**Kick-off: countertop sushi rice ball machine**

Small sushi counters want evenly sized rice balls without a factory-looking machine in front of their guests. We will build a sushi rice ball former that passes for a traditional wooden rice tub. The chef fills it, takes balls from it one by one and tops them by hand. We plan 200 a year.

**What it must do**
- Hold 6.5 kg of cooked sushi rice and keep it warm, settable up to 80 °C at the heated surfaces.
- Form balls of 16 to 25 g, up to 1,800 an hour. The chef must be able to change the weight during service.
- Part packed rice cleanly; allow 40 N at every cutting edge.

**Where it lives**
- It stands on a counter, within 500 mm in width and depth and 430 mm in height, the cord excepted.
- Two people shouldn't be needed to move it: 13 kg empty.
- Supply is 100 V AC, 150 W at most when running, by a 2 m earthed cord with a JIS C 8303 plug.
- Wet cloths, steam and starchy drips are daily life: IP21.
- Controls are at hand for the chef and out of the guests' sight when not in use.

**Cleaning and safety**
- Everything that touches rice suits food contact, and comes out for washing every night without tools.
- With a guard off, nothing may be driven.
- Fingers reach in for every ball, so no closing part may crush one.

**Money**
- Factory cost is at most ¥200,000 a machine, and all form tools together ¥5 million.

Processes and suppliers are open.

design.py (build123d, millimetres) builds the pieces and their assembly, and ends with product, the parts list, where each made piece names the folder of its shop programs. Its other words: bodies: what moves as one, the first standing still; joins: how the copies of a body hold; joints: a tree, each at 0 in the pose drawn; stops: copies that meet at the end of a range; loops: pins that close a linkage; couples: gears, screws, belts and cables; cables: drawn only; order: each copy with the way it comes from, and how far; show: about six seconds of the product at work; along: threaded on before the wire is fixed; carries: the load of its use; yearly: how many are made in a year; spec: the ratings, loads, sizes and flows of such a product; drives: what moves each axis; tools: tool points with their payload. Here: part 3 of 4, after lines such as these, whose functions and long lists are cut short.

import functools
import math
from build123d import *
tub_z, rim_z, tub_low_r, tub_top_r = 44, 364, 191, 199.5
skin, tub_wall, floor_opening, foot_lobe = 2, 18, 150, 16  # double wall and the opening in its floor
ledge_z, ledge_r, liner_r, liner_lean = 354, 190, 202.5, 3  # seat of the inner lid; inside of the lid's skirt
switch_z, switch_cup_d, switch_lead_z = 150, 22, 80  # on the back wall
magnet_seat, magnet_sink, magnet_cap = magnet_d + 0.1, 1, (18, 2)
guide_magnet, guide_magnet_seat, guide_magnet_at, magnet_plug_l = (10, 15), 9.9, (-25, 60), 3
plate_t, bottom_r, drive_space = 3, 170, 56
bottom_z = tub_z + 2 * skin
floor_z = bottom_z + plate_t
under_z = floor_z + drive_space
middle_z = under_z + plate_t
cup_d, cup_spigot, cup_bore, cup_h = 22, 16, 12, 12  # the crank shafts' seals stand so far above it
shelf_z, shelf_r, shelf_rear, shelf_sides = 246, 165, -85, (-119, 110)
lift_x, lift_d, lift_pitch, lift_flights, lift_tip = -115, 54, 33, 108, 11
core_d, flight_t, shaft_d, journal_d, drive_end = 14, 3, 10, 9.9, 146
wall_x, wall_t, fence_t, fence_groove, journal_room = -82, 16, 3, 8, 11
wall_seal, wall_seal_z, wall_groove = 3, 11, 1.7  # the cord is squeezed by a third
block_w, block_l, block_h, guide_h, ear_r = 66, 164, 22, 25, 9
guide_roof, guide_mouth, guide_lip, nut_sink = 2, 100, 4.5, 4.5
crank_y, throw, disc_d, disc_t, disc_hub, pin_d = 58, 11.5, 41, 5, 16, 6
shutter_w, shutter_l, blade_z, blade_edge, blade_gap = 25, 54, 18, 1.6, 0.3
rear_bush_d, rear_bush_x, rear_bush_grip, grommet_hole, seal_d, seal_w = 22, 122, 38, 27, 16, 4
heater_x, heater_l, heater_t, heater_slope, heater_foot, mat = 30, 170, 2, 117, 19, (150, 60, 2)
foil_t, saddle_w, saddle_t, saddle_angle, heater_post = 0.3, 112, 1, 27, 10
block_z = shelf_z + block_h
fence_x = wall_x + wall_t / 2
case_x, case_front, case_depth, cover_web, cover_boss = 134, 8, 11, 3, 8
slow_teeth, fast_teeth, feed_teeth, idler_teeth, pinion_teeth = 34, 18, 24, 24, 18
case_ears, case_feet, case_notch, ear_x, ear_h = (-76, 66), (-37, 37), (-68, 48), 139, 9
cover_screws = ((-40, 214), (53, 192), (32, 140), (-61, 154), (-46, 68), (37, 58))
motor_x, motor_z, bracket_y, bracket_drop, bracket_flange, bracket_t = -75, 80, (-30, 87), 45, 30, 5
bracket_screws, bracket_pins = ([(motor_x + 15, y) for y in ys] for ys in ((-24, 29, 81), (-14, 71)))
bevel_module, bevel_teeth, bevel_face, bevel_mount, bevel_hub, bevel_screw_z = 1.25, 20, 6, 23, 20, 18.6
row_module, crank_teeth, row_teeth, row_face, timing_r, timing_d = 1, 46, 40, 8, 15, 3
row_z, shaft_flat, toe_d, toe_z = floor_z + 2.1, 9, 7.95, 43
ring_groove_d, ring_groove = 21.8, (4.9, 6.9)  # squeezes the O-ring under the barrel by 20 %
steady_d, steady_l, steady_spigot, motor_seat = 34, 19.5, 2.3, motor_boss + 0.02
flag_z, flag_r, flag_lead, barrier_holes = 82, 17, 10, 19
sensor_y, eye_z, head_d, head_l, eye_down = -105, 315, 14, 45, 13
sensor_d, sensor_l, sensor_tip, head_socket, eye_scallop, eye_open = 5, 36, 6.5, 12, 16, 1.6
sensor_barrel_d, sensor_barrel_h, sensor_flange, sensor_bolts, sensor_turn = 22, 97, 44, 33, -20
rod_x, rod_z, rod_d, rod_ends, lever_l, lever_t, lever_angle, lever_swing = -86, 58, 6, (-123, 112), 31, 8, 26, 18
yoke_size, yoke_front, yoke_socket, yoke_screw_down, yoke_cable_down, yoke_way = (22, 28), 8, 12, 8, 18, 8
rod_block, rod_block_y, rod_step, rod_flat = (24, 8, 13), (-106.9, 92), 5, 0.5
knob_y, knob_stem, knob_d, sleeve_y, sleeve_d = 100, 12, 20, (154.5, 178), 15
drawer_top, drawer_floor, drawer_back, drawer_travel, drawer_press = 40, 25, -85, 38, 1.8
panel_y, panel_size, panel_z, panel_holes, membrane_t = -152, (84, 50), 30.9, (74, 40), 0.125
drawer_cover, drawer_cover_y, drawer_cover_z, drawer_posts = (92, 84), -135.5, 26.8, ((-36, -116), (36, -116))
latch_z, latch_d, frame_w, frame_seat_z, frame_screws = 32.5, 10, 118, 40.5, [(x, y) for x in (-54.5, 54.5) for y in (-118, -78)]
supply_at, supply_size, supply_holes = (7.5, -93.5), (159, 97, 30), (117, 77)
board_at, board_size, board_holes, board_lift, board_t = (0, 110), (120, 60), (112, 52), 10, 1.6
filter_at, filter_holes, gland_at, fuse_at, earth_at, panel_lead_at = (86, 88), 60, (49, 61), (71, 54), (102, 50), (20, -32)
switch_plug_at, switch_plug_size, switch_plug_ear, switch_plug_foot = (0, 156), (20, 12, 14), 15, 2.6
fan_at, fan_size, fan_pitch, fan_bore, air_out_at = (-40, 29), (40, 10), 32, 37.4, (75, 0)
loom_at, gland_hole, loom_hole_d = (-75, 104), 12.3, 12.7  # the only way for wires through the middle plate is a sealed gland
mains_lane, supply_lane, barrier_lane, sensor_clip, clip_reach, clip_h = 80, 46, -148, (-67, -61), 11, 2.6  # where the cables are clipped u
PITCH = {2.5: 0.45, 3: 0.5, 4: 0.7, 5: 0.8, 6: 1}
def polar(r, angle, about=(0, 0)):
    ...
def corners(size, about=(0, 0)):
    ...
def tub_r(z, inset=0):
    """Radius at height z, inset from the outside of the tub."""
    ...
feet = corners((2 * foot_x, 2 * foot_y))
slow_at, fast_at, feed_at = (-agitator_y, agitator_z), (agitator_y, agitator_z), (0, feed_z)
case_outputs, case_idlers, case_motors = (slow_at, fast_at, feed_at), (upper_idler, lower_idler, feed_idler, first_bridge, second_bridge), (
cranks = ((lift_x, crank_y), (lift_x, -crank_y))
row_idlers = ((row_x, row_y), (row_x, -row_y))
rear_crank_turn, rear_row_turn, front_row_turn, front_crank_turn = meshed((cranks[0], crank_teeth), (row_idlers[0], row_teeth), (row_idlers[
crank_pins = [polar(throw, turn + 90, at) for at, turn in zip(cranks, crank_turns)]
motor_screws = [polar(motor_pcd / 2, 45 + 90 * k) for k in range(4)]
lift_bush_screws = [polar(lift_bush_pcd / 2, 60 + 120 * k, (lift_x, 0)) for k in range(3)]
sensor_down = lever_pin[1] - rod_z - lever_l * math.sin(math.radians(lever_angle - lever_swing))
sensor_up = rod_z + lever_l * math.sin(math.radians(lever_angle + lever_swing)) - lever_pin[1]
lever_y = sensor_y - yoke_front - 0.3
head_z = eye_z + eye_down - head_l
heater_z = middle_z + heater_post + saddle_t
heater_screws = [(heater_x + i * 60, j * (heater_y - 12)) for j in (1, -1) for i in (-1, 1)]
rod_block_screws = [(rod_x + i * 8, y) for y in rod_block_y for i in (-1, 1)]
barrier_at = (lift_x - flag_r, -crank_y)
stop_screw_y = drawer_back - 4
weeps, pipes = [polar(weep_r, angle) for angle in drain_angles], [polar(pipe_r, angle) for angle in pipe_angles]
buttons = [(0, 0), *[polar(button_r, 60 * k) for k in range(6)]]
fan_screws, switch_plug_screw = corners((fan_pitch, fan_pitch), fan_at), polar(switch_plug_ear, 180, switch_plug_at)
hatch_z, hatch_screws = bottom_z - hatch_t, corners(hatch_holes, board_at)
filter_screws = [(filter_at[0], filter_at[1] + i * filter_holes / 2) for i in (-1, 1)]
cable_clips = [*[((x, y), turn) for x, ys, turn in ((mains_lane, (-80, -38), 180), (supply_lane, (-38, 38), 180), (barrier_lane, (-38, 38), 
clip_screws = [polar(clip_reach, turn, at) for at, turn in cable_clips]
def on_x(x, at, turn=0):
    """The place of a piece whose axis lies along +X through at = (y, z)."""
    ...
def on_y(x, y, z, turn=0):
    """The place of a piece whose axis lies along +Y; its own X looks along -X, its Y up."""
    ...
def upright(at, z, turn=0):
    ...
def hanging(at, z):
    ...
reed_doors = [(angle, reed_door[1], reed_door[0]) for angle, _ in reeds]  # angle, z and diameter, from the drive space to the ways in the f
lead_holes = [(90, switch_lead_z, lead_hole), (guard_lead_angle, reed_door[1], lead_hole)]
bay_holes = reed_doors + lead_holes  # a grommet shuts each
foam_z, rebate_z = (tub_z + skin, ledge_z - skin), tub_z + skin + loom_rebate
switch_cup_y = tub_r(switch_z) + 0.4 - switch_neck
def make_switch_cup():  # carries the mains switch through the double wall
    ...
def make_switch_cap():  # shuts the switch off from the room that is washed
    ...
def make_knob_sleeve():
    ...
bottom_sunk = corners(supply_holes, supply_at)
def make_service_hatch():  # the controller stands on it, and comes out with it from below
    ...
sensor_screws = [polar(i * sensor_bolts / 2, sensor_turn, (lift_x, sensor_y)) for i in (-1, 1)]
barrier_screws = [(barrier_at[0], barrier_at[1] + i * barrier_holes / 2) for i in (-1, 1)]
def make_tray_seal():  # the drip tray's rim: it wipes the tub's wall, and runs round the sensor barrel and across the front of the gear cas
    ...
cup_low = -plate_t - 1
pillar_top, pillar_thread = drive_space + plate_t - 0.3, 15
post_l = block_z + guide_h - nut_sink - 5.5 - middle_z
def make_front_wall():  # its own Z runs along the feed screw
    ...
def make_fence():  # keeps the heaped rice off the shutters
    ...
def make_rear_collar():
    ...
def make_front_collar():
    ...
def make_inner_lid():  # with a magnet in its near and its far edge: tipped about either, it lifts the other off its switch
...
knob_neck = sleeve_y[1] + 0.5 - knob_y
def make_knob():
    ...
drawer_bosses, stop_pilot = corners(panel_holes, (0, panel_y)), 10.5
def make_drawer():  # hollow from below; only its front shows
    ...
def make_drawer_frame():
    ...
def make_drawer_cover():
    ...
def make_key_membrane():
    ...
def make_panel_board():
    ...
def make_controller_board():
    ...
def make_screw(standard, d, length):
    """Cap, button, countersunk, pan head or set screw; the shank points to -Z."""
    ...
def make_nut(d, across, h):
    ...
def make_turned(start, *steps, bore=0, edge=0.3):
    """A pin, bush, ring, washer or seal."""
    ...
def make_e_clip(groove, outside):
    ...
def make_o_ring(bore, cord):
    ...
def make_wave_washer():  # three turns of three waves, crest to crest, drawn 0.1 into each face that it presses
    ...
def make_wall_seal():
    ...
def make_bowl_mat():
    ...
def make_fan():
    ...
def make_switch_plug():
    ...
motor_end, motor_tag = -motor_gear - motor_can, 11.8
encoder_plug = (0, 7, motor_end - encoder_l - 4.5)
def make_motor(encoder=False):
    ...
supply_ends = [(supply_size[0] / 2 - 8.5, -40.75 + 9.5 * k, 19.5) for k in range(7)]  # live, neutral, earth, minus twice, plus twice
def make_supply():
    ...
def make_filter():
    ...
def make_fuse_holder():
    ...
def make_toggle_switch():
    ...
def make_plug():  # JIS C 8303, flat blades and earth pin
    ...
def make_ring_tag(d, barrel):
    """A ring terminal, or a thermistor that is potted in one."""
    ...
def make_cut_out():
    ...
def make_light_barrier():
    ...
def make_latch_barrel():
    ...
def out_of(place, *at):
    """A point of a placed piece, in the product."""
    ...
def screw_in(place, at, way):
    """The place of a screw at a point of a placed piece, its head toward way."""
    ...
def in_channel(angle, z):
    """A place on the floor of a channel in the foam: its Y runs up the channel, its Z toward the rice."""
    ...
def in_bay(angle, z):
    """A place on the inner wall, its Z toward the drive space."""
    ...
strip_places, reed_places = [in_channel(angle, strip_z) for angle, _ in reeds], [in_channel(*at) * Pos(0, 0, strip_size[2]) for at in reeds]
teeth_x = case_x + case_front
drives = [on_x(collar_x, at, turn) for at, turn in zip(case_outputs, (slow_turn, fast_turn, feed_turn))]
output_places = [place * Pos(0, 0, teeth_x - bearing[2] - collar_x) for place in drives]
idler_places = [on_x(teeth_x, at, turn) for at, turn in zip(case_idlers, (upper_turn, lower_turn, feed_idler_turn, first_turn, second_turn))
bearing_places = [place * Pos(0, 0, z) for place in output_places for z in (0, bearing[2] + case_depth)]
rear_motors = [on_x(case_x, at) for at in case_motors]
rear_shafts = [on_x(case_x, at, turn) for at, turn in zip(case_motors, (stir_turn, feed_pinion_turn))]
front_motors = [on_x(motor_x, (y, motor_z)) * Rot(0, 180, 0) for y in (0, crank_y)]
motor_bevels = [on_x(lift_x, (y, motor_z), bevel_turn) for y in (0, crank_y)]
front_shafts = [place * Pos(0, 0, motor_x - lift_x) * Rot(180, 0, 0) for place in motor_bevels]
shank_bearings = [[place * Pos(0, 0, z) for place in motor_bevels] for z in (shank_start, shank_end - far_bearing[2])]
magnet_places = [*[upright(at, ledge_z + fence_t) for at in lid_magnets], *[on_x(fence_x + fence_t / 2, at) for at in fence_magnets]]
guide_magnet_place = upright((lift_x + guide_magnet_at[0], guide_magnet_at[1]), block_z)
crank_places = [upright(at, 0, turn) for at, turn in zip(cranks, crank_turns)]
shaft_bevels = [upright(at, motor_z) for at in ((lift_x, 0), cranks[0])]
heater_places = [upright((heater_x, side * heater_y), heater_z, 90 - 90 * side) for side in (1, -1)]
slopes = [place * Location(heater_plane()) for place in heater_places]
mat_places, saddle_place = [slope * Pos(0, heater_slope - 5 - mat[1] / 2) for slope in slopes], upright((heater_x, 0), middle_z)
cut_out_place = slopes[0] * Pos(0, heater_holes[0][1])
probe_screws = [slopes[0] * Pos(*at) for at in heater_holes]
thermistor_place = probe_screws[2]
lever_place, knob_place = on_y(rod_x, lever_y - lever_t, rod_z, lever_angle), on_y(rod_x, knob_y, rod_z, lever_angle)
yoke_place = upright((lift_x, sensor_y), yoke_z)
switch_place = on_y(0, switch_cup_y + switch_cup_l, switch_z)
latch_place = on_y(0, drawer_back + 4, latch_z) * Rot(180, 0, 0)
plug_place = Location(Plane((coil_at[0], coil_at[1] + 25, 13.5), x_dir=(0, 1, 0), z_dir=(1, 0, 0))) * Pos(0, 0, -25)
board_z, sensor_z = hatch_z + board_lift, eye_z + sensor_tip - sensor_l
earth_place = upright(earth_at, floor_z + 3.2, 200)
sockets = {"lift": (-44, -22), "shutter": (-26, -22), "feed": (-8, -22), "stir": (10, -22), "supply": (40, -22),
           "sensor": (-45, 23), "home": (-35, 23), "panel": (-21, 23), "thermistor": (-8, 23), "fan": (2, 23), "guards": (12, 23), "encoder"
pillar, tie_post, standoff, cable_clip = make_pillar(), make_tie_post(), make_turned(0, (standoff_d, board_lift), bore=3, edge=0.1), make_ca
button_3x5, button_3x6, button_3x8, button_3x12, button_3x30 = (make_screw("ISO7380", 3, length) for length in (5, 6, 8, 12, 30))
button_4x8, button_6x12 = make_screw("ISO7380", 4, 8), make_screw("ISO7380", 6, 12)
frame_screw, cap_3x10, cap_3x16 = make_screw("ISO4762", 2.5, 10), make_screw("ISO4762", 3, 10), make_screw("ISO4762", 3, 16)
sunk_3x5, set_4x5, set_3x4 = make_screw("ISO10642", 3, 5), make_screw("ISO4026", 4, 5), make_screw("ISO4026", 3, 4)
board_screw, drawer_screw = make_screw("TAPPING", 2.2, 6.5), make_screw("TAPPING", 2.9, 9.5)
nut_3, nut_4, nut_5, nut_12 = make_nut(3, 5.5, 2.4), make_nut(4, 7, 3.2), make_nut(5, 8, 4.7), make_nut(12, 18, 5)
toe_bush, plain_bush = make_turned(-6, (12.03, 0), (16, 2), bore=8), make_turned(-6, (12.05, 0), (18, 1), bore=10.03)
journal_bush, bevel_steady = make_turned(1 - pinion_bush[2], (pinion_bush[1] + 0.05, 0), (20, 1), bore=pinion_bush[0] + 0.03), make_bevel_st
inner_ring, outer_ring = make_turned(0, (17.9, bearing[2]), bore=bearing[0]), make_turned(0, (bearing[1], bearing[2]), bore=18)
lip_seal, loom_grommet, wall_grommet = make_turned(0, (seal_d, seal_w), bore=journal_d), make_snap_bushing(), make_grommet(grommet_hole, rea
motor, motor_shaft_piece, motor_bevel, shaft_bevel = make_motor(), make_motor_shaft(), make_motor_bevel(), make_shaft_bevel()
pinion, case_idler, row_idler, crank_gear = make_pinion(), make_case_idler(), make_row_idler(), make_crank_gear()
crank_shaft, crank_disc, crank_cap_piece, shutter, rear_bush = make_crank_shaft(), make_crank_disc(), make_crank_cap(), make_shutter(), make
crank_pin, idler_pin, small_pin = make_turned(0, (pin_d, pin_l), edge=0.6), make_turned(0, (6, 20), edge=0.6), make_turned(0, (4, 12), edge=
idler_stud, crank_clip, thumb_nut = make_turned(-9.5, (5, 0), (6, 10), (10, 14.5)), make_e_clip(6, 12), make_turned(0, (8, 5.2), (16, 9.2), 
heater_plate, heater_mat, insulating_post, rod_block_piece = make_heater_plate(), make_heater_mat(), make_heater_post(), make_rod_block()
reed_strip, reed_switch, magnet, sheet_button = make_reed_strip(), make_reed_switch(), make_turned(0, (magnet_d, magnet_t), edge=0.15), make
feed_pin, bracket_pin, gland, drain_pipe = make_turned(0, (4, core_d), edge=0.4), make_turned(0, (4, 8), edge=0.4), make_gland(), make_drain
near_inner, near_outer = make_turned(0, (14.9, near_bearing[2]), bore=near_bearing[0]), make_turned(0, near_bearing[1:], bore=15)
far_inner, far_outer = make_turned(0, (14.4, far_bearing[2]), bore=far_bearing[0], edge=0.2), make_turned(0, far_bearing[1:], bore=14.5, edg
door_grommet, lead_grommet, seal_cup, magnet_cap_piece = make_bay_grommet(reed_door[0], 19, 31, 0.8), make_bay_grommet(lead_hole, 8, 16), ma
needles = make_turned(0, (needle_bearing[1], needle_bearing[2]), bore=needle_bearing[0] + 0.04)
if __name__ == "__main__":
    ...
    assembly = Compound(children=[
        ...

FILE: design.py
        upright((lift_x, 0), under_z + lift_bush_top - seal_w) * lip_seal,  # Lip seal-4
        upright(cranks[0], middle_z + cup_h - seal_w) * lip_seal,  # Lip seal-5
        upright(cranks[1], middle_z + cup_h - seal_w) * lip_seal,  # Lip seal-6
        on_x(wall_x, (0, 0)) * make_front_wall(),  # Front wall-1
        on_x(wall_x + wall_seal_z, (0, 0)) * make_wall_seal(),  # Wall seal-1
        *[on_x(wall_x + wall_t, at) * plain_bush for at in (slow_at, fast_at)],  # Plain bush
        *[hanging(at, middle_z + cup_low) * plain_bush for at in cranks],  # Plain bush
        *[upright(at, middle_z) * seal_cup for at in cranks],  # Seal cup
        on_x(fence_x - fence_t / 2, (0, 0)) * make_fence(),  # Fence-1
        Pos(0, 0, ledge_z) * make_inner_lid(),  # Inner lid-1
        Location() * make_rear_collar(),  # Rear collar-1
        Location() * make_front_collar(),  # Front collar-1
        *[place * Pos(0, 0, -magnet_sink) * magnet for place in magnet_places],  # Magnet
        *[place * magnet_cap_piece for place in magnet_places],  # Magnet cap
        drives[0] * make_agitator_a(),  # Agitator A-1
        drives[1] * make_agitator_b(),  # Agitator B-1
        drives[2] * Pos(0, 0, -feed_l) * make_feed_screw(),  # Feed screw-1
        drives[2] * make_feed_stub(),  # Feed stub-1
        *[drives[2] * on_x(-core_d / 2, (0, z)) * feed_pin for z in feed_pins],  # Feed pin
        Pos(0, 0, middle_z) * make_tray_seal(),  # Tray seal-1
        *[upright(at, 0) * drain_pipe for at in pipes],  # Drain pipe
        on_x(case_x, (0, 0)) * make_gear_case(),  # Gear case-1
        on_x(case_x + case_t, (0, 0)) * make_gear_cover(),  # Gear cover-1
        *[on_x(case_x + case_t + cover_web, at) * button_3x8 for at in cover_screws],  # Cover screw
        *[upright((ear_x, y), middle_z + ear_h) * button_3x12 for y in case_ears],  # Ear screw
        *[hanging((case_x + case_front / 2, y), bottom_z) * button_4x8 for y in case_feet],  # Screw M4
        output_places[0] * make_slow_gear(),  # Slow gear-1
        output_places[1] * make_fast_gear(),  # Fast gear-1
        output_places[2] * make_feed_gear(),  # Feed gear-1
        *[place * inner_ring for place in bearing_places],  # Inner ring
        *[place * outer_ring for place in bearing_places],  # Outer ring
        *[place * case_idler for place in idler_places],  # Case idler
        *[place * Pos(0, 0, case_idler_z[1]) * needles for place in idler_places],  # Needle bearing
        *[on_x(teeth_x - idler_pin_seat, at) * idler_pin for at in case_idlers],  # Idler pin
        *[place * pinion for place in rear_shafts],  # Pinion
        *[on_x(x, at) * Rot(flip, 0, 0) * journal_bush for x, flip in ((teeth_x, 0), (case_x + case_t, 180)) for at in case_motors],  # Pinion bush
        rear_motors[0] * motor,  # Stir motor-1
        rear_shafts[0] * motor_shaft_piece,  # Stir motor shaft-1
        *[place * motor for place in (rear_motors[1], front_motors[0])],  # Motor
        *[place * motor_shaft_piece for place in (rear_shafts[1], front_shafts[0])],  # Motor shaft
        front_motors[1] * make_motor(encoder=True),  # Shutter motor-1
        front_shafts[1] * motor_shaft_piece,  # Shutter motor shaft-1
        *[on_x(teeth_x - 3.2, at) * cap_3x10 for at in case_motor_screws],  # Cap screw
        bracket_place * make_motor_bracket(),  # Motor bracket-1
        *[hanging(at, middle_z) * bracket_pin for at in bracket_pins],  # Bracket pin
        *[place * Pos(0, 0, bracket_t) * bevel_steady for place in front_motors],  # Bevel steady
        *[place * Pos(*at, bracket_t + steady_l) * button_3x30 for place in front_motors for at in motor_screws],  # Motor screw
        *[hanging(at, under_z - bracket_t) * button_3x8 for at in bracket_screws],  # Bracket screw
        *[place * motor_bevel for place in motor_bevels],  # Motor bevel
        *[place * near_inner for place in shank_bearings[0]],  # Near inner ring
        *[place * near_outer for place in shank_bearings[0]],  # Near outer ring
        *[place * far_inner for place in shank_bearings[1]],  # Far inner ring
        *[place * far_outer for place in shank_bearings[1]],  # Far outer ring
        *[place * shaft_bevel for place in shaft_bevels],  # Shaft bevel
        *[screw_in(place, (shaft_flat - shaft_d / 2 + 5, 0, bevel_screw_z), (1, 0, 0)) * set_4x5 for place in shaft_bevels],  # Bevel screw
        upright((lift_x, 0), under_z) * make_lift_bush(),  # Lift bush-1
        upright((lift_x, 0), under_z + sum(ring_groove) / 2) * make_o_ring(21.5, 1.5),  # O-ring-1
        *[hanging(at, under_z - 3) * button_3x6 for at in lift_bush_screws],  # Screw M3
        upright((lift_x, 0), 0) * make_lift_spindle(),  # Lift spindle-1
        upright((lift_x, 0), lift_z) * make_lift_screw(),  # Lift screw-1
        upright((lift_x, 0), middle_z) * make_barrel(),  # Barrel-1
        *[upright(at, floor_z) * toe_bush for at in (*cranks, (lift_x, 0))],  # Toe bush
        *[place * crank_shaft for place in crank_places],  # Crank shaft
        *[place * Pos(0, 0, clip_z) * crank_clip for place in crank_places],  # Crank clip
        *[place * Pos(0, 0, row_z) * crank_gear for place in crank_places],  # Crank gear
        *[place * Pos(0, 0, disc_z) * crank_disc for place in crank_places],  # Crank disc
        *[place * Pos(0, 0, disc_z + disc_t - crank_cap[1]) * crank_cap_piece for place in crank_places],  # Crank cap
        *[upright(at, disc_z) * crank_pin for at in crank_pins],  # Crank pin
        *[upright(at, floor_z, turn) * row_idler for at, turn in zip(row_idlers, (rear_row_turn, front_row_turn))],  # Row idler
        *[upright(at, floor_z) * idler_stud for at in row_idlers],  # Idler stud
        *[hanging(at, bottom_z) * nut_5 for at in row_idlers],  # Stud nut
        crank_places[1] * Pos(0, 0, flag_z) * make_home_flag(),  # Home flag-1
        screw_in(crank_places[1], (flag_hub / 2 - 0.5, 0, flag_z + flag_screw_z), (1, 0, 0)) * make_turned(-flag_insert[1], (flag_insert[0], 0), bore=3, edge=0.1),  # Flag insert-1
        screw_in(crank_places[1], (shaft_flat - shaft_d / 2 + 8, 0, flag_z + flag_screw_z), (1, 0, 0)) * make_screw("ISO4026", 3, 8),  # Flag screw-1
        upright(barrier_at, under_z) * make_light_barrier(),  # Light barrier-1
        *[hanging(at, under_z - 2) * button_3x5 for at in barrier_screws],  # Short screw
        upright((lift_x, 0), shelf_z) * make_forming_block(),  # Forming block-1
        upright((lift_x, 0), block_z) * make_shutter_guide(),  # Shutter guide-1
        *[upright((lift_x, y - math.copysign(shutter_slot, y)), block_z + 0.1, 90 - math.copysign(90, y)) * shutter for _, y in crank_pins],  # Shutter
        guide_magnet_place * Pos(0, 0, magnet_plug_l) * make_turned(0, guide_magnet, edge=0.15),  # Guide magnet-1
        guide_magnet_place * make_magnet_plug(),  # Magnet plug-1
        *[upright(at, block_z + guide_h - nut_sink) * thumb_nut for at in feet[:2]],  # Thumb nut
        upright((lift_x, sensor_y), middle_z, sensor_turn) * make_sensor_barrel(),  # Sensor barrel-1
        *[upright(at, middle_z + 5) * button_3x8 for at in sensor_screws],  # Barrel screw
        upright((lift_x, sensor_y), sensor_post_z) * make_sensor_post(),  # Sensor post-1
        upright((lift_x, sensor_y), head_z) * make_sensor_head(),  # Sensor head-1
        upright((lift_x, sensor_y), sensor_z) * make_turned(0, (sensor_d, sensor_l)),  # Rice sensor-1
        yoke_place * make_yoke(),  # Yoke-1
        screw_in(yoke_place, (-shaft_d / 2 - 6, 0, yoke_h - yoke_screw_down), (-1, 0, 0)) * make_screw("ISO4026", 3, 6),  # Yoke screw-1
        on_y(rod_x, rod_ends[0], rod_z, lever_angle) * make_cross_rod(),  # Cross rod-1
        lever_place * make_lever(),  # Lever-1
        lever_place * Pos(lever_l, 0, 0.8) * small_pin,  # Small pin-1
        screw_in(lever_place, (0, -rod_flats[0][2] - 4, lever_t / 2), (0, -1, 0)) * set_3x4,  # Set screw-1
        on_y(rod_x, lever_y, rod_z) * make_wave_washer(),  # Wave washer-1
        on_y(rod_x, rod_clip_y, rod_z, -90) * make_e_clip(5, 11),  # Rod clip-1
        *[upright((rod_x, y), floor_z) * rod_block_piece for y in rod_block_y],  # Rod block
        *[upright(at, floor_z + rod_block[2]) * cap_3x16 for at in rod_block_screws],  # Block screw
        on_y(rod_x, sleeve_y[0], rod_z) * make_knob_sleeve(),  # Knob sleeve-1
        knob_place * make_knob(),  # Knob-1
        screw_in(knob_place, (0, -rod_flats[1][2] - 4, 6), (0, -1, 0)) * set_3x4,  # Set screw-2
        screw_in(knob_place, (0, -8, knob_neck + 7), (0, 1, 0)) * make_turned(0, (4, 32), edge=0.4),  # Knob pin-1
        *[upright(at, middle_z) * insulating_post for at in heater_screws],  # Heater post
        saddle_place * make_heater_saddle(),  # Heater saddle-1
        saddle_place * make_bowl_mat(),  # Bowl mat-1
        *[place * heater_plate for place in heater_places],  # Heater plate
        *[upright(at, heater_z + heater_t) * button_3x8 for at in heater_screws],  # Heater screw
        *[place * heater_mat for place in mat_places],  # Heater mat
        cut_out_place * make_cut_out(),  # Cut-out-1
        thermistor_place * make_ring_tag(3, 9),  # Thermistor-1
        *[place * Pos(0, 0, -heater_t) * Rot(180, 0, 0) * button_3x6 for place in probe_screws],  # Screw M3
        *[place * Pos(0, 0, t) * nut_3 for place, t in zip(probe_screws, (0.6, 0.6, 0.8))],  # Nut M3
        upright(loom_at, middle_z) * gland,  # Loom gland-1
        upright(panel_lead_at, floor_z) * loom_grommet,  # Loom grommet-1

        *[upright(at, under_z, turn) * Rot(180, 0, 0) * cable_clip for at, turn in cable_clips],  # Cable clip
        *[hanging(at, under_z - clip_h) * button_3x6 for at in clip_screws],  # Clip screw
        upright(fan_at, floor_z) * make_fan(),  # Fan-1
        *[upright(at, floor_z + fan_size[1]) * cap_3x16 for at in fan_screws],  # Fan screw
        upright(supply_at, floor_z) * make_supply(),  # Power supply-1
        *[hanging(at, bottom_z) * sunk_3x5 for at in bottom_sunk],  # Supply screw
        upright(board_at, hatch_z) * make_service_hatch(),  # Service hatch-1
        *[hanging(at, hatch_z) * button_3x5 for at in hatch_screws],  # Hatch screw
        *[upright(at, hatch_z) * standoff for at in corners(board_holes, board_at)],  # Standoff
        upright(board_at, board_z) * make_controller_board(),  # Controller board-1
        *[upright(at, board_z + board_t) * button_3x6 for at in corners(board_holes, board_at)],  # Screw M3
        upright(filter_at, floor_z) * make_filter(),  # Mains filter-1
        *[upright(at, floor_z + 1.5) * button_3x5 for at in filter_screws],  # Filter screw
        upright(fuse_at, bottom_z) * make_fuse_holder(),  # Fuse holder-1
        hanging(gland_at, bottom_z) * gland,  # Cord gland-1
        *[upright(at, floor_z) * nut_12 for at in (fuse_at, gland_at)],  # Lock nut
        hanging(loom_at, under_z) * nut_12,  # Lock nut-3
        hanging(earth_at, bottom_z) * make_screw("ISO7380", 4, 12),  # Earth screw-1
        *[upright(earth_at, z) * nut_4 for z in (floor_z, floor_z + 4.9)],  # Earth nut
        upright(earth_at, floor_z + 4) * make_turned(0, (7.6, 0.9), bore=4.1, edge=0.1),  # Earth washer-1
        earth_place * make_ring_tag(4, 6),  # Earth terminal-1
        on_y(0, switch_cup_y, switch_z) * make_switch_cup(),  # Switch cup-1
        on_y(0, switch_cup_y, switch_z) * make_switch_cap(),  # Switch cap-1
        switch_place * make_toggle_switch(),  # Mains switch-1
        switch_place * make_nut(6, 10, 3.2),  # Switch nut-1
        upright(switch_plug_at, floor_z) * make_switch_plug(),  # Switch plug-1
        upright(switch_plug_screw, floor_z + switch_plug_foot) * button_3x5,  # Short screw-3
        plug_place * make_plug(),  # Mains plug-1
        Location() * make_drawer_frame(),  # Drawer frame-1
        *[hanging(at, frame_seat_z) * frame_screw for at in frame_screws],  # Frame screw
        Location() * make_drawer(),  # Drawer-1
        upright((0, panel_y), panel_z) * make_panel_board(),  # Panel board-1
        *[hanging(at, panel_z) * board_screw for at in drawer_bosses],  # Panel screw
        upright((0, drawer_cover_y), drawer_cover_z) * make_drawer_cover(),  # Drawer cover-1
        *[hanging(at, drawer_cover_z) * board_screw for at in drawer_posts],  # Panel screw
        hanging((0, stop_screw_y), drawer_floor) * drawer_screw,  # Drawer screw-1
        Pos(0, 0, drawer_top) * make_key_membrane(),  # Key membrane-1
        latch_place * make_latch_barrel(),  # Latch barrel-1
        latch_place * make_turned(-49.5, (6.5, 2.5)),  # Latch plunger-1
        latch_place * make_turned(2.5, (15, 4), edge=0.2),  # Latch strike-1
    ])


# ---- The product
def made(folder, material, finish, **more):
    return {"folder": folder, "material": material, "finish": finish, **more}


def bought(name, material, finish, grams, **more):
    return {"bought": name, "material": material, "finish": finish, "grams": grams, **more}


def standard(name):
    return {"bought": name, "finish": "stainless steel"}


def thread(male, d, start, end, pitch=None):
    return {"male": male, "d": d, "pitch": pitch or PITCH[d], "from": start, "to": end}


def copies(name, *numbers):
    """The copies of a piece: all up to one number, or from one number to another."""
    first, last = (1, *numbers)[-2:]
    return [f"{name}-{k}" for k in range(first, last + 1)]


def hinge(name, at, axis, **more):
    return {"name": name, "type": "hinge", "on": "frame", "moves": name, "at": at, "axis": axis, **more}


def slide(name, at, axis, travel, **more):
    return {"name": name, "type": "slide", "on": "frame", "moves": name, "at": at, "axis": axis, "range": travel, **more}


def mesh(follows, drive, ratio, *pair):
    return {"follows": follows, "drive": drive, "ratio": ratio, "between": pair}


def put(names, way=(0, 0, 1), travel=30, path=None):
    return {"put": [names] if isinstance(names, str) else names, **({"path": path} if path else {"from": way, "travel": travel})}


def group(name, first, *steps):
    return {"group": name, "steps": [{"put": [first] if isinstance(first, str) else first}, *steps]}


def toward(place, *way):
    """A direction of a placed piece, in the product."""
    return tuple(Vector(out_of(place, *way)) - place.position)


POM, STAINLESS, ALUMINIUM, SHEET, BRONZE = "acetal (POM)", "stainless steel 303", "aluminium 6061-T6", "aluminium 5052-H32", "phosphor bronze"
WHITE, STEEL, WOOD, GOLD = "white plastic", "stainless steel", "oak", "#6e5420 paint"
UP, DOWN, REAR, FRONT, BACK, NEAR = (0, 0, 1), (0, 0, -1), (1, 0, 0), (-1, 0, 0), (0, 1, 0), (0, -1, 0)
STIR_MOTOR, MOTOR = (f"DC gear motor, 36 mm planetary head, 24 V 1 A, {output}, shaft 8 with two flats" for output in ("60 rpm, 3 N m", "110 rpm, 1.5 N m"))
SHUTTER_MOTOR, FAR_BEARING = f"{MOTOR}, two-channel Hall encoder 5 V", "deep groove ball bearing 6701-2RS, 12 x 18 x 4"
LATCH = "magnetic push latch 10 x 76, drill-in, 38 mm travel, with strike"
motor_threads = [thread(False, 3, (*at, 0), (*at, -7)) for at in motor_screws]

# Screws in metal go in with medium thread locker, all but the hatch screws and the thumb nuts; it also seals the holes of the middle plate. The supply's four go only 2 deep, which is all that its case allows.
pieces = {
    "Outer wall": made("outer_wall", "ABS", WOOD),
    "Inner wall": made("inner_wall", "ABS", "#e8d8b0 plastic"),
    "Insulation": made("insulation", "foam", "#e6d9a0 foam"),
    "Base band": made("base_band", "ABS", GOLD),
    "Lid skin": made("lid_skin", "ABS", WOOD),
    "Lid core": made("lid_core", "foam", "#e6d9a0 foam"),
    "Lid liner": made("lid_liner", "ABS", "#e8d8b0 plastic"),
    "Absorbent sheet": made("absorbent_sheet", "felt", "white felt"),
    "Sheet button": made("sheet_button", "ABS", "#e8d8b0 plastic"),
    "Reed strip": made("reed_strip", "PET", WHITE),
    "Foot post": made("foot_post", ALUMINIUM, "aluminium"),
    "Bottom plate": made("bottom_plate", SHEET, "aluminium"),
    "Service hatch": made("service_hatch", SHEET, "aluminium"),
    "Middle plate": made("middle_plate", SHEET, "aluminium"),
    "Tray seal": made("tray_seal", "silicone", "white rubber"),
    "Drain pipe": made("drain_pipe", POM, WHITE),
    "Seal cup": made("seal_cup", ALUMINIUM, "aluminium"),
    "Pillar": made("pillar", ALUMINIUM, "aluminium", threads=[thread(False, 6, (0, 0, pillar_top), (0, 0, pillar_top - pillar_thread)), thread(False, 5, (0, 0, 0.2 - plate_t), (0, 0, 0.2 - plate_t + pillar_thread))]),
    "Tie post": made("tie_post", STAINLESS, STEEL, threads=[thread(True, 6, (0, 0, -2), (0, 0, -12)), thread(True, 4, (0, 0, post_l + 2), (0, 0, post_l + 14.5))]),
    "Hopper": made("hopper", "PP", WHITE),
    "Front wall": made("front_wall", "HDPE", WHITE),
    "Rear bush": made("rear_bush", POM, WHITE),
    "Fence": made("fence", "copolyester", "clear"),
    "Rear collar": made("rear_collar", "PP", WHITE),
    "Front collar": made("front_collar", "PP", WHITE),
    "Inner lid": made("inner_lid", "copolyester", "clear"),
    "Magnet cap": made("magnet_cap", "copolyester", "clear"),
    "Magnet plug": made("magnet_plug", POM, WHITE),
    "Agitator A": made("agitator_a", "stainless steel 304", STEEL),
    "Agitator B": made("agitator_b", "stainless steel 304", STEEL),
    "Feed screw": made("feed_screw", POM, "#3f7fc4 plastic"),
    "Feed stub": made("feed_stub", STAINLESS, STEEL),
    "Lift screw": made("lift_screw", POM, "#3f7fc4 plastic"),
    "Lift spindle": made("lift_spindle", STAINLESS, STEEL),
    "Lift bush": made("lift_bush", POM, WHITE),
    "Barrel": made("barrel", POM, WHITE),
    "Forming block": made("forming_block", POM, WHITE),
    "Shutter guide": made("shutter_guide", POM, WHITE),
    "Shutter": made("shutter", "HDPE", "#3f7fc4 plastic"),
    "Crank disc": made("crank_disc", STAINLESS, STEEL),
    "Crank cap": made("crank_cap", STAINLESS, STEEL),
    "Crank shaft": made("crank_shaft", STAINLESS, STEEL),
    "Crank gear": made("crank_gear", ALUMINIUM, "dark grey anodised aluminium"),
    "Row idler": made("row_idler", POM, WHITE),
    "Home flag": made("home_flag", "PA12", "black plastic"),
    "Motor bracket": made("motor_bracket", "aluminium 6063-T6", "aluminium"),
    "Bevel steady": made("bevel_steady", ALUMINIUM, "aluminium"),
    "Gear case": made("gear_case", ALUMINIUM, "aluminium"),
    "Gear cover": made("gear_cover", ALUMINIUM, "aluminium"),
    "Slow gear": made("slow_gear", STAINLESS, STEEL),
    "Fast gear": made("fast_gear", STAINLESS, STEEL),
    "Feed gear": made("feed_gear", STAINLESS, STEEL),
    "Case idler": made("case_idler", BRONZE, "bronze"),
    "Pinion": made("pinion", STAINLESS, STEEL),
    "Sensor barrel": made("sensor_barrel", POM, WHITE),
    "Sensor post": made("sensor_post", "stainless steel 304", STEEL),
    "Sensor head": made("sensor_head", "ABS", "black plastic"),
    "Yoke": made("yoke", POM, WHITE),
    "Lever": made("lever", ALUMINIUM, "aluminium"),
    "Cross rod": made("cross_rod", STAINLESS, STEEL),
    "Rod block": made("rod_block", POM, WHITE),
    "Knob": made("knob", ALUMINIUM, "aluminium"),
    "Knob sleeve": made("knob_sleeve", "ABS", "#e8d8b0 plastic"),
    "Switch cup": made("switch_cup", "ABS V0", "#e8d8b0 plastic"),
    "Switch cap": made("switch_cap", "ABS V0", "#e8d8b0 plastic"),
    "Heater plate": made("heater_plate", SHEET, "aluminium"),
    "Heater saddle": made("heater_saddle", SHEET, "aluminium"),
    "Controller board": made("controller_board", "FR4", "green"),
    "Panel board": made("panel_board", "FR4", "green"),
    "Drawer": made("drawer", "ABS", GOLD),
    "Drawer frame": made("drawer_frame", "PA12", "black plastic"),
    "Drawer cover": made("drawer_cover", SHEET, "aluminium"),
    "Key membrane": made("key_membrane", "PET", "#a9d3f0 plastic"),
    "Stir motor": bought(STIR_MOTOR, "steel", "zinc steel", 397, threads=motor_threads),
    "Stir motor shaft": bought(STIR_MOTOR, "steel C45", "steel", 11),
    "Motor": bought(MOTOR, "steel", "zinc steel", 397, threads=motor_threads),
    "Motor shaft": bought(MOTOR, "steel C45", "steel", 11),
    "Shutter motor": bought(SHUTTER_MOTOR, "steel", "zinc steel", 409, threads=motor_threads),
    "Shutter motor shaft": bought(SHUTTER_MOTOR, "steel C45", "steel", 11),
    "Motor bevel": bought("mitre gear, module 1.25, 20 teeth, hardened, long hub ground to 12 k5, bore 8 with two flats", "steel C45", "blackened steel", 24),
    "Near inner ring": {"bought": "BEARING 6801"},
    "Near outer ring": {"bought": "BEARING 6801"},
    "Far inner ring": bought(FAR_BEARING, "bearing steel 100Cr6", "bright steel", 1.2),
    "Far outer ring": bought(FAR_BEARING, "bearing steel 100Cr6", "bright steel", 1.9),
    "Shaft bevel": bought("mitre gear, module 1.25, 20 teeth, hardened, bore 10", "steel C45", "blackened steel", 27, threads=[thread(False, 4, (shaft_d / 2, 0, bevel_screw_z), (bevel_hub / 2, 0, bevel_screw_z))]),
    "Inner ring": {"bought": "BEARING 6802"},
    "Outer ring": {"bought": "BEARING 6802"},
    "Needle bearing": bought("drawn cup needle bearing HK0609, 6 x 10 x 9", "bearing steel 100Cr6", "bright steel", 2.5),
    "Idler pin": bought("hardened dowel pin 6 m6 x 20, steel, ISO 8734", "bearing steel 100Cr6", "bright steel", 4.44),
    "Toe bush": bought("flanged sintered bush 8 x 12 x 8, flange 16 x 2", "sintered bronze", "bronze", 4.5),
    "Plain bush": bought("flanged plain bush 10 x 12 x 7, flange 18, plastic, food grade", "filled pa6 with solid lubricant", "dark grey plastic", 0.6),
    "Pinion bush": bought("flanged plain bush 12 x 14 x 6, flange 20, plastic", "filled pa6 with solid lubricant", "dark grey plastic", 0.55),
    "O-ring": {"bought": "ORING 21.5x1.5", "material": "silicone", "finish": "white rubber"},
    "Lip seal": bought("rotary shaft seal 10 x 16 x 4, food grade FKM", "rubber FKM", "brown rubber", 1),
    "Wall grommet": bought("silicone grommet for a 27 mm hole, 4 mm panel, with a sealing lip for 22 mm", "silicone", "white rubber", 3, flexible=True),
    "Door grommet": bought("quick-fit rubber grommet, blind, for a 25 mm hole, 2 mm panel", "rubber", "black rubber", 2.5, flexible=True),
    "Lead grommet": bought("quick-fit rubber grommet for a 12 mm hole, bore 8, 2 mm panel", "rubber", "black rubber", 0.7, flexible=True),
    "Wall seal": bought("silicone sponge cord 3 x 3, closed cell, food grade, its ends bonded", "silicone foam", "white foam", 2.5),
    "Deck seal": bought("silicone clip-on edge trim for 3 mm, with a wiper lip, food grade, its ends bonded", "silicone", "white rubber", 19, flexible=True),
    "Loom grommet": bought("nylon snap bushing for a 12.7 mm hole, bore 9.5, panels to 3.2 mm", "pa6", "black plastic", 0.7, flexible=True),
    "Cable clip": bought("nylon P-clip 6 mm, 10 wide, M3, black", "pa6", "black plastic", 0.65),
    "Foot": bought("rubber foot 30 x 24 with a moulded-in steel sleeve for an M5 screw", "rubber", "black rubber", 15),
    "Idler stud": bought("shoulder screw 6 x 10, M5, ISO 7379, 12.9", "alloy steel 12.9", "blackened steel", 5.9, threads=[thread(True, 5, (0, 0, 0), (0, 0, -9.5))]),
    "Standoff": {"bought": "STANDOFF M3x10"},
    "Flag insert": {"bought": "INSERT M3x4"},
    "Power supply": bought("enclosed power supply 24 V 150 W, 6.5 A, 159 x 97 x 30", "aluminium", "aluminium", 480, threads=[thread(False, 3, (*at, 0), (*at, 2.2)) for at in corners(supply_holes)]),
    "Mains filter": bought("mains noise filter module 250 V 3 A: choke and X capacitors in a plastic case, with tab terminals", "PBT-GF30 V0", "black plastic", 45),
    "Fuse holder": bought("panel fuse holder 5 x 20 with fuse T 3.15 A 250 V", "PBT-GF30 V0", "black plastic", 7, threads=[thread(True, 12, (0, 0, 0), (0, 0, 10), 1.5)]),
    "Lock nut": bought("lock nut M12 x 1.5, polyamide", "PA6", "black plastic", 1, threads=[thread(False, 12, (0, 0, 0), (0, 0, 5), 1.5)]),
    "Cord gland": {"bought": "GLAND M12", "finish": "black plastic"},
    "Loom gland": {"bought": "GLAND M12", "finish": "black plastic"},
    "Switch plug": bought("sealed latching connector, IP67, 2 poles, 250 V 6 A, socket with a fixing ear and plug", "PA6", WHITE, 4),
    "Fan": bought("axial fan 40 x 40 x 10, 24 V 1.2 W, 11 m3/h", "PBT", "black plastic", 17),
    "Mains switch": bought("mains toggle switch, on-off, 6 A 125 V, insulated nylon lever and 6 mm bush", "PA6", "black plastic", 4, threads=[thread(True, 6, (0, 0, -3), (0, 0, 5), 0.75)]),
    "Mains plug": bought("mains plug JIS C 8303 with earth, 125 V 7 A, on 2 m of cord", "PVC", "black plastic", 27),
    "Earth terminal": bought("ring terminal M4", "copper", "tin", 1),
    "Earth washer": bought("spring lock washer M4, DIN 127 B, 4.1 x 7.6 x 0.9", "zinc steel", "zinc steel", 0.19),
    "Heater mat": bought("silicone heater mat 8 V 18 W, 150 x 60, self-adhesive", "silicone", "#b5482a rubber", 24),
    "Bowl mat": bought("polyimide foil heater 8 V 18 W, 150 x 60, self-adhesive", "polyimide", "#c8821e plastic", 4.5),
    "Heater post": bought("insulating standoff, phenolic, hexagon 8, 10 high, with brass M3 stud and M3 hole", "phenolic", "black plastic", 1.2,
                          threads=[thread(True, 3, (0, 0, 0), (0, 0, -4)), thread(False, 3, (0, 0, heater_post), (0, 0, heater_post - 6))]),
    "Cut-out": bought("thermal cut-out, snap disc, opens at 95 C, hand reset, 10 A, with bracket", "phenolic", "black plastic", 4.5),
    "Thermistor": bought("NTC thermistor 10 k in a ring lug M3", "copper", "tin", 1),
    "Reed switch": bought("reed switch, potted, flat, 23 x 6 x 5, closes at 1.5 mT, 100 V 0.5 A", "ABS", "white plastic", 1),
    "Rice sensor": bought("photoelectric sensor 5 x 36, side view, 24 V, IP67, 3 degree beam, background suppression at 100 mm", "stainless steel 304", STEEL, 3),
    "Light barrier": bought("slotted light barrier, 5 mm slot, 24 V, with leads", "PBT", "black plastic", 3),
    "Latch barrel": bought(LATCH, "pom", "grey plastic", 4.7),
    "Latch plunger": bought(LATCH, "pom", WHITE, 3.2),
    "Latch strike": bought(LATCH, "zinc steel", "zinc steel", 1.9),
    "Wave washer": bought("wave spring washer 6.4 x 12 x 0.25, three turns crest to crest, free height 4.4, 60 N at 2.4", "spring steel", STEEL, 0.48, flexible=True),
    "Magnet": {"bought": "MAGNET 12x2"},
    "Guide magnet": {"bought": "MAGNET 10x15"},
    **{name: standard(size) for name, size in {
        "Foot screw": "ISO4762 M5x50", "Pillar screw": "ISO7380 M6x12", "Cover screw": "ISO7380 M3x8", "Motor screw": "ISO7380 M3x30", "Barrel screw": "ISO7380 M3x8", "Ear screw": "ISO7380 M3x12",
        "Earth screw": "ISO7380 M4x12", "Screw M4": "ISO7380 M4x8", "Screw M3": "ISO7380 M3x6", "Bracket screw": "ISO7380 M3x8", "Heater screw": "ISO7380 M3x8", "Clip screw": "ISO7380 M3x6",
        "Short screw": "ISO7380 M3x5", "Filter screw": "ISO7380 M3x5", "Hatch screw": "ISO7380 M3x5", "Cap screw": "ISO4762 M3x10", "Block screw": "ISO4762 M3x16", "Fan screw": "ISO4762 M3x16", "Frame screw": "ISO4762 M2.5x10",
        "Supply screw": "ISO10642 M3x5", "Bevel screw": "ISO4026 M4x5", "Set screw": "ISO4026 M3x4", "Yoke screw": "ISO4026 M3x6", "Flag screw": "ISO4026 M3x8",
        "Panel screw": "TAPPING 2.2x6.5", "Drawer screw": "TAPPING 2.9x9.5", "Nut M3": "ISO4032 M3", "Switch nut": "ISO4035 M6x0.75", "Earth nut": "ISO4032 M4", "Stud nut": "ISO4032 M5",
        "Thumb nut": "DIN466 M4", "Crank clip": "DIN6799 6", "Rod clip": "DIN6799 5",
        "Crank pin": "ISO2338 6x20", "Feed pin": "ISO2338 4x14", "Bracket pin": "ISO2338 4x8", "Small pin": "ISO2338 4x12", "Knob pin": "ISO2338 4x32"}.items()},
}

bodies = {
    "frame": [],
    "lid": ["Lid skin-1", "Lid core-1", "Lid liner-1", "Absorbent sheet-1", *copies("Sheet button", len(buttons))],
    "drawer": ["Drawer-1", "Panel board-1", *copies("Panel screw", 6), "Drawer cover-1", "Drawer screw-1", "Key membrane-1", "Latch plunger-1", "Latch strike-1"],
    "agitator A": ["Agitator A-1", "Slow gear-1", *copies("Inner ring", 2)],
    "agitator B": ["Agitator B-1", "Fast gear-1", *copies("Inner ring", 3, 4)],
    "feed screw": ["Feed screw-1", "Feed stub-1", *copies("Feed pin", 2), "Feed gear-1", *copies("Inner ring", 5, 6)],
    **{name: [f"Case idler-{k}", f"Needle bearing-{k}"] for k, name in enumerate(("upper idler", "lower idler", "feed idler", "first bridge", "second bridge"), 1)},
    "stir motor": ["Stir motor shaft-1", "Pinion-1"],
    "feed motor": ["Motor shaft-1", "Pinion-2"],
    "lift motor": ["Motor shaft-2", "Motor bevel-1", "Near inner ring-1", "Far inner ring-1"],
    "shutter motor": ["Shutter motor shaft-1", "Motor bevel-2", "Near inner ring-2", "Far inner ring-2"],
    "lift screw": ["Lift screw-1", "Lift spindle-1", "Shaft bevel-1", "Bevel screw-1"],
    "rear crank": ["Crank shaft-1", "Crank clip-1", "Crank gear-1", "Crank disc-1", "Crank cap-1", "Crank pin-1", "Shaft bevel-2", "Bevel screw-2"],
    "front crank": ["Crank shaft-2", "Crank clip-2", "Crank gear-2", "Crank disc-2", "Crank cap-2", "Crank pin-2", "Home flag-1", "Flag insert-1", "Flag screw-1"],
    "rear idler": ["Row idler-1"], "front idler": ["Row idler-2"],
    "rear shutter": ["Shutter-1"], "front shutter": ["Shutter-2"],
    "knob": ["Cross rod-1", "Lever-1", "Small pin-1", "Set screw-1", "Rod clip-1", "Knob-1", "Set screw-2", "Knob pin-1"],
    "sensor post": ["Sensor post-1", "Sensor head-1", "Rice sensor-1", "Yoke-1", "Yoke screw-1"],
}

bay_grommets = copies("Door grommet", len(reed_doors)) + copies("Lead grommet", len(lead_holes))

# The switch cap lies in silicone sealant, and a spot of it holds the foot of each reed strip; both are cut for a repair. Mats and membrane are self-adhesive.
# Food-grade silicone sealant bonds the tray seal, beds lift bush, sensor barrel, seal cups and drain pipes in the middle plate, and fills the lead grommets round their wires.
# The magnet caps are solvent-welded; the outer ring of each mitre gear's larger bearing lies in retaining compound.
# A bush or lip seal that is pressed into plastic has a collar or a shaft's end in front of it, so that it can't creep out when warm.
# The gear case, the mitre gears and the spur row are packed with food-grade grease.
joins = [
    *[[a, b, "glue"] for a, b in (
        ("Insulation-1", "Outer wall-1"), ("Inner wall-1", "Outer wall-1"), ("Base band-1", "Outer wall-1"), *zip(copies("Reed switch", 4), copies("Reed strip", 4)), *[(name, "Insulation-1") for name in copies("Reed strip", 4)],
        ("Knob sleeve-1", "Outer wall-1"), ("Switch cup-1", "Outer wall-1"), ("Lid core-1", "Lid skin-1"), ("Lid liner-1", "Lid core-1"), ("Lid liner-1", "Lid skin-1"),
        *[(name, "Lid liner-1") for name in copies("Sheet button", len(buttons))], *zip(copies("Magnet cap", 4), ["Inner lid-1"] * 2 + ["Fence-1"] * 2), ("Tray seal-1", "Middle plate-1"),
        *zip(copies("Near outer ring", 2), copies("Bevel steady", 2)),
        ("Key membrane-1", "Drawer-1"), ("Latch strike-1", "Drawer-1"), ("Switch cap-1", "Switch cup-1"), ("Sensor head-1", "Sensor post-1"), ("Rice sensor-1", "Sensor head-1"),
        ("Heater mat-1", "Heater plate-1"), ("Heater mat-2", "Heater plate-2"), ("Bowl mat-1", "Heater saddle-1"))],
    *[[a, b, "press"] for a, b in (
        *[(name, "Bottom plate-1") for name in copies("Pillar", 4) + copies("Toe bush", 3)],
        *[(name, "Front wall-1") for name in copies("Plain bush", 2)], *[(name, "Middle plate-1") for name in (*copies("Seal cup", 2), *copies("Bracket pin", 2), *copies("Drain pipe", 3))],
        *zip(copies("Plain bush", 3, 4), copies("Seal cup", 2)), *zip(copies("Near inner ring", 2) + copies("Far inner ring", 2), 2 * copies("Motor bevel", 2)),
        *[(name, "Gear case-1") for name in copies("Idler pin", 5)], *zip(copies("Needle bearing", 5), copies("Case idler", 5)), *zip(copies("Lip seal", 6), [*copies("Rear bush", 3), "Lift bush-1", *copies("Seal cup", 2)]),
        *zip(copies("Inner ring", 6), [gear for gear in ("Slow gear-1", "Fast gear-1", "Feed gear-1") for _ in range(2)]),
        *zip(copies("Pinion bush", 4), ["Gear case-1"] * 2 + ["Gear cover-1"] * 2), *[(name, "Service hatch-1") for name in copies("Standoff", 4)], *zip(copies("Crank pin", 2) + copies("Crank cap", 2), 2 * copies("Crank disc", 2)),
        ("Feed stub-1", "Feed screw-1"), *[(name, "Feed stub-1") for name in copies("Feed pin", 2)], ("Guide magnet-1", "Shutter guide-1"),
        ("Flag insert-1", "Home flag-1"), ("Latch barrel-1", "Drawer frame-1"), ("Small pin-1", "Lever-1"), ("Knob pin-1", "Knob-1"))],
    ["Magnet plug-1", "Shutter guide-1", "weld"], ["Loom grommet-1", "Bottom plate-1", "snap"], ["Deck seal-1", "Hopper-1", "clamp"],
    *[[name, "Inner wall-1", "snap"] for name in bay_grommets],
    ["Inner lid-1", "Inner wall-1", "rests"], ["Inner lid-1", "Fence-1", "rests"], ["Fence-1", "Hopper-1", "rests"], ["Rear collar-1", "Hopper-1", "rests"], ["Front collar-1", "Hopper-1", "rests"], ["Lift screw-1", "Lift spindle-1", "rests"],
]

joints = [
    *[hinge(name, (teeth_x, *at), REAR) for name, at in zip(("agitator A", "agitator B", "feed screw", "upper idler", "lower idler", "feed idler", "first bridge", "second bridge", "stir motor", "feed motor"), (*case_outputs, *case_idlers, *case_motors))],
    hinge("lift screw", (lift_x, 0, middle_z), UP),
    hinge("lift motor", (motor_x, 0, motor_z), REAR),
    hinge("shutter motor", (motor_x, crank_y, motor_z), REAR),
    *[hinge(name, (*at, row_z), UP) for name, at in zip(("rear crank", "front crank", "rear idler", "front idler"), (*cranks, *row_idlers))],
    slide("rear shutter", (*cranks[0], block_z + blade_z), NEAR, [0, 2 * throw]),
    slide("front shutter", (*cranks[1], block_z + blade_z), BACK, [0, 2 * throw]),
    hinge("knob", (rod_x, 0, rod_z), BACK, range=[-lever_swing, lever_swing], holds_by=["Wave washer-1", "Lever-1"]),
    slide("sensor post", (lift_x, sensor_y, middle_z), UP, [-sensor_down, sensor_up]),
    slide("drawer", (0, drawer_back, latch_z), NEAR, [-drawer_press, drawer_travel], holds_by=["Latch barrel-1", "Latch plunger-1"]),
    slide("lid", (0, 0, rim_z), UP, [0, 250], loose=True),
]

couples = [
    mesh("first bridge", "agitator A", -slow_teeth / idler_teeth, "Case idler-4", "Slow gear-1"),
    mesh("second bridge", "first bridge", -1, "Case idler-5", "Case idler-4"),
    mesh("agitator B", "second bridge", -idler_teeth / fast_teeth, "Fast gear-1", "Case idler-5"),
    mesh("upper idler", "agitator A", -slow_teeth / idler_teeth, "Case idler-1", "Slow gear-1"),
    mesh("lower idler", "upper idler", -1, "Case idler-2", "Case idler-1"),
    mesh("stir motor", "lower idler", -idler_teeth / pinion_teeth, "Pinion-1", "Case idler-2"),
    mesh("feed idler", "feed screw", -feed_teeth / idler_teeth, "Case idler-3", "Feed gear-1"),
    mesh("feed motor", "feed idler", -idler_teeth / pinion_teeth, "Pinion-2", "Case idler-3"),
    mesh("lift motor", "lift screw", -1, "Motor bevel-1", "Shaft bevel-1"),
    mesh("shutter motor", "rear crank", -1, "Motor bevel-2", "Shaft bevel-2"),
    mesh("rear idler", "rear crank", -crank_teeth / row_teeth, "Row idler-1", "Crank gear-1"),
    mesh("front idler", "rear idler", -1, "Row idler-2", "Row idler-1"),
    mesh("front crank", "front idler", -row_teeth / crank_teeth, "Crank gear-2", "Row idler-2"),
]

# The upper deck is built upside down. The bottom plate is lowered on to it, while two pins time the crank gears.
order = [
    *[group(f"reed {k}", f"Reed strip-{k}", put(f"Reed switch-{k}", toward(place, 0, 0, 1), 10)) for k, place in enumerate(reed_places, 1)],
    group("tub", "Outer wall-1", put("Insulation-1", UP, 330), *[put(f"@reed {k}", UP, 310) for k in (1, 2, 3, 4)], put("Inner wall-1", UP, 330), put("Base band-1", DOWN),
          *[put(name, toward(in_bay(angle, z), 0, 0, 1), 10) for name, (angle, z, _) in zip(bay_grommets, bay_holes)]),
    group("lever", "Lever-1", put("Small pin-1", BACK, 15), put("Cross rod-1", BACK, 15), put("Set screw-1", toward(lever_place, 0, -1, 0), 10)),
    group("gear cover", "Gear cover-1", put(copies("Pinion bush", 3, 4), FRONT)),
    *[group(f"output {k + 1}", gear, put([f"Inner ring-{2 * k + 1}", f"Outer ring-{2 * k + 1}"], FRONT), put([f"Inner ring-{2 * k + 2}", f"Outer ring-{2 * k + 2}"], REAR))
      for k, gear in enumerate(("Slow gear-1", "Fast gear-1", "Feed gear-1"))],
    *[group(f"idler {k}", f"Case idler-{k}", put(f"Needle bearing-{k}", REAR)) for k in range(1, 6)],
    group("gear case", "Gear case-1", put(copies("Idler pin", 5) + copies("Pinion bush", 2), REAR), put(["Stir motor-1", "Stir motor shaft-1"], FRONT), put(["Motor-1", "Motor shaft-1"], FRONT), put(copies("Cap screw", 8), REAR), put(copies("Pinion", 2), REAR),
          *[put(f"@output {k}", REAR) for k in (1, 2, 3)], *[put(f"@idler {k}", REAR) for k in range(1, 6)], put("@gear cover", REAR), put(copies("Cover screw", 6), REAR)),
    *[group(f"bevel {k}", f"Motor bevel-{k}", *[put([f"{name} inner ring-{k}", f"{name} outer ring-{k}"], REAR) for name in ("Near", "Far")]) for k in (1, 2)],
    group("front motors", "Motor bracket-1", put(["Motor-2", "Motor shaft-2"], REAR, 50), put(["Shutter motor-1", "Shutter motor shaft-1"], REAR, 50), put(copies("Bevel steady", 2), FRONT), put(copies("Motor screw", 8), FRONT),
          put("@bevel 1", FRONT), put("@bevel 2", FRONT)),
    group("flag", "Home flag-1", put("Flag insert-1", toward(crank_places[1], 1, 0, 0), 10)),
    group("upper deck", "Middle plate-1", put(copies("Seal cup", 2) + copies("Bracket pin", 2)), put(copies("Plain bush", 3, 4) + copies("Drain pipe", 3), DOWN), put("Loom gland-1"), put("Lock nut-3", DOWN), put("Lift bush-1", DOWN), put([*copies("Lip seal", 4, 6), "O-ring-1"]), put(copies("Screw M3", 3), DOWN),
          put(["Light barrier-1", *copies("Cable clip", 7)], DOWN), put(copies("Short screw", 2) + copies("Clip screw", 7), DOWN),
          put([*copies("Crank shaft", 2), "Lift spindle-1"], UP, 90), put(copies("Shaft bevel", 2), DOWN, 70), put("@flag", DOWN, 70), put(copies("Bevel screw", 2), REAR, 15), put("Flag screw-1", toward(crank_places[1], 1, 0, 0), 15),
          put("@front motors", DOWN, 70), put(copies("Bracket screw", 3), DOWN), put(copies("Crank gear", 2), DOWN)),
    group("rear heater", "Heater plate-1", put("Heater mat-1", toward(slopes[0], 0, 0, 1)), put(["Cut-out-1", "Thermistor-1"], toward(slopes[0], 0, 0, 1)),
          put(copies("Screw M3", 4, 6), toward(slopes[0], 0, 0, -1), 10), put(copies("Nut M3", 3), toward(slopes[0], 0, 0, 1))),
    group("front heater", "Heater plate-2", put("Heater mat-2", toward(slopes[1], 0, 0, 1))),
    group("bowl heater", "Heater saddle-1", put("Bowl mat-1", DOWN)),
    group("sensor", "Sensor head-1", put("Rice sensor-1", DOWN, 45), put("Sensor post-1", DOWN)),
    group("controller", "Service hatch-1", put(copies("Standoff", 4), DOWN), put("Controller board-1"), put(copies("Screw M3", 7, 10))),
    group("chassis", "Bottom plate-1", put(copies("Pillar", 4) + copies("Toe bush", 3)), put("Loom grommet-1"), *[put(name) for name in copies("Row idler", 2)], put(copies("Idler stud", 2)), put(copies("Stud nut", 2), DOWN),
          put(copies("Rod block", 2)), put(copies("Block screw", 4)), put("Yoke-1", UP, 60), put("Wave washer-1", NEAR, 10), put("@lever", NEAR, 240), put("Rod clip-1", UP, 15),
          put("Power supply-1"), put(copies("Supply screw", 4), DOWN), put(["Mains filter-1", "Fan-1", "Switch plug-1"]), put([*copies("Filter screw", 2), *copies("Fan screw", 4), "Short screw-3"]),
          put(["Fuse holder-1", "Cord gland-1", "Earth screw-1"], DOWN, 40), put([*copies("Lock nut", 2), "Earth nut-1"], UP, 40), put("Earth terminal-1"), put("Earth washer-1"), put("Earth nut-2"),
          put("@upper deck", UP, 80), put(copies("Tie post", 2) + copies("Pillar screw", 2)), put("Crank clip-1", toward(crank_places[0], -1, 0, 0), 12), put("Crank clip-2", toward(crank_places[1], -1, 0, 0), 12),
          put("Tray seal-1"), put("@gear case", REAR, 150), put(copies("Ear screw", 2), UP, 100), put(copies("Screw M4", 2), DOWN),
          put("Sensor barrel-1"), put(copies("Barrel screw", 2)), put("@sensor", UP, 170), put("Yoke screw-1", FRONT, 15),
          put(copies("Heater post", 4)), put("@bowl heater"), put("@rear heater"), put("@front heater"), put(copies("Heater screw", 4))),
    group("drawer", "Drawer-1", put("Panel board-1", DOWN), put(copies("Panel screw", 4), DOWN), put("Drawer cover-1", DOWN), put(copies("Panel screw", 5, 6), DOWN), put("Key membrane-1"), put("Latch strike-1", BACK)),
    group("drawer frame", "Drawer frame-1", put(["Latch barrel-1", "Latch plunger-1"], NEAR, 120)),
    group("knob", "Knob-1", put("Knob pin-1", toward(knob_place, 0, 1, 0), 35)),
    group("switch", "Switch cup-1", put("Mains switch-1", NEAR, 40), put("Switch nut-1", BACK), put("Switch cap-1", NEAR)),
    group("hopper", "Hopper-1", put(copies("Wall grommet", 3), FRONT, 15), put("Deck seal-1", DOWN, 170)),
    *[group(f"rear bush {k}", f"Rear bush-{k}", put(f"Lip seal-{k}", REAR)) for k in (1, 2, 3)],
    group("feed screw", "Feed screw-1", put("Feed stub-1", REAR, 120), put(copies("Feed pin", 2), toward(drives[2], 1, 0, 0))),
    group("front wall", "Front wall-1", put(copies("Plain bush", 2), REAR), {"put": ["Wall seal-1"], "in_place": "wound"}),
    *[group(f"disc {k}", f"Crank disc-{k}", put([f"Crank pin-{k}", f"Crank cap-{k}"])) for k in (1, 2)],
    group("guide", "Shutter guide-1", put("Guide magnet-1", DOWN), put("Magnet plug-1", DOWN)),
    group("fence", "Fence-1", put(copies("Magnet", 3, 4), REAR), put(copies("Magnet cap", 3, 4), REAR)),
    group("inner lid", "Inner lid-1", put(copies("Magnet", 2)), put(copies("Magnet cap", 2))),
    group("lid", "Lid skin-1", put("Lid core-1", DOWN, 90), put("Lid liner-1", DOWN, 70), put("Absorbent sheet-1", DOWN, 70), put(copies("Sheet button", len(buttons)), DOWN, 70)),
    {"put": ["@tub"]}, put("@chassis", UP, 345), put(copies("Foot post", 4), DOWN), put(copies("Foot", 4), DOWN), put(copies("Foot screw", 4), DOWN, 70),
    put("@controller", DOWN, 60), put(copies("Hatch screw", 4), DOWN),
    put("@drawer frame", DOWN, 50), put(copies("Frame screw", 4), DOWN, 40), put("@drawer", NEAR, 115), put("Drawer screw-1", DOWN),
    put("Knob sleeve-1", BACK, 50), put("@knob", BACK, 110), put("Set screw-2", toward(knob_place, 0, -1, 0), 40), put("@switch", BACK, 40), put("Mains plug-1"),
    put("@hopper", UP, 260), *[put(f"@rear bush {k}", path=[(-25, 0, 0), (0, 0, 260)]) for k in (3, 1, 2)],
    *[put(name, path=[(rear_bush_x - drive_end - 0.5, 0, 0), (0, 0, 260)]) for name in ("@feed screw", "Agitator A-1", "Agitator B-1")],
    put("@front wall", path=[(-journal_room, 0, 0), (0, 0, 260)]), put("Barrel-1", UP, 260), put("Lift screw-1", UP, 260), put("Forming block-1", UP, 150),
    put("@disc 1", UP, 120), put("@disc 2", UP, 120), put(copies("Shutter", 2), UP, 110), put("@guide", UP, 110), put(copies("Thumb nut", 2), UP, 80),
    put(["Rear collar-1", "Front collar-1"], UP, 110), put("@fence", UP, 110), put("@inner lid"), put("@lid", UP, 70),
]


def course(*points, bend):
    """Points and headings along straight runs from corner to corner, rounded with the radius bend."""
    points = [Vector(p) for p in points]
    ways = [(b - a).normalized() for a, b in zip(points, points[1:])]
    stations = [(points[0], ways[0])]
    for corner, before, after in zip(points[1:], ways, ways[1:]):
        cut = bend * math.tan(math.radians(before.get_angle(after)) / 2)
        stations += [(corner - before * cut, before), (corner + after * cut, after)]
    stations.append((points[-1], ways[-1]))
    return [(tuple(at), tuple(way)) for (at, way), (last, _) in zip(stations, [(None, None), *stations]) if last is None or (at - last).length > 0.5]


def lead(d, colour, *points, moving=None):
    """A cable in the frame; moving: the body that carries its first run, and that run's corners."""
    runs = [*([moving] if moving else []), ("frame", points)]
    return {"d": d, "finish": f"{colour} plastic", "through": [[body, at, way] for body, run in runs for at, way in course(*run, bend=3.3 * d)]}


def socket(name, pin=0):
    """The top of a plug on the controller; pin: the wire's place along X."""
    return board_at[0] + sockets[name][0] + pin, board_at[1] + sockets[name][1], board_z + board_t + 7


def down_to(end, z):
    return (*end[:2], z), end


def terminal(k):
    return supply_at[0] + supply_ends[k][0], supply_at[1] + supply_ends[k][1], floor_z + supply_ends[k][2]


def motor_leads(tags, name, lane, z):
    """Both wires of a motor: off its tags, up under the middle plate, and across to the controller."""
    return [lead(1.4, colour, tag, (*tag[:2], level), (lane, end[1], level), *down_to(end, level))
            for tag, colour, level, end in zip(sorted(tags, key=lambda tag: tag[1]), ("red", "black"), (z + 1.5, z), (socket(name, -1.25), socket(name, 1.25)))]


def tags_of(place):
    return [out_of(place, side * motor_tag, 0, motor_end - 5.5) for side in (-1, 1)]


def encoder_pin(along):
    """Where a wire leaves the shutter motor's plug."""
    return out_of(front_motors[1] * Pos(encoder_plug), along, 2.5, 2.5)


def mat_lead(k, along):
    """Where a wire leaves the front end of a flank mat."""
    return out_of(mat_places[k], mat[0] / 2 * (1, -1)[k], along, mat[2] / 2)


def heater_link(k, side):
    """From a flank mat round the end of its plate to the bowl mat."""
    start, end = mat_lead(k, -22), (heater_x - mat[0] / 2, side * 12, middle_z + 2)
    return lead(1.6, "white", start, (-60, *start[1:]), (-60, side * 66, 122), (-60, side * 66, middle_z + 1), (-60, end[1], middle_z + 1), end)


def through_gland(k, end, z):
    """Down through one of the three holes in the loom gland's seal, and across at the height z to a socket."""
    at = polar(1.9, 120 * k, loom_at)
    return (*at, 145), (*at, z), *down_to(end, z)


def in_wall(angle, z, across):
    return out_of(in_channel(angle, z), across, 0, 1.8)


def round_the_foot(start, end):
    """Along the rebate in the foam, clockwise from under one channel to under the next."""
    count = round((start - end) / 10)
    return [(*polar(tub_r(tub_z, tub_wall - skin) + 3, start + (end - start) * k / count), foam_z[0] + 2.5) for k in range(1, count)]
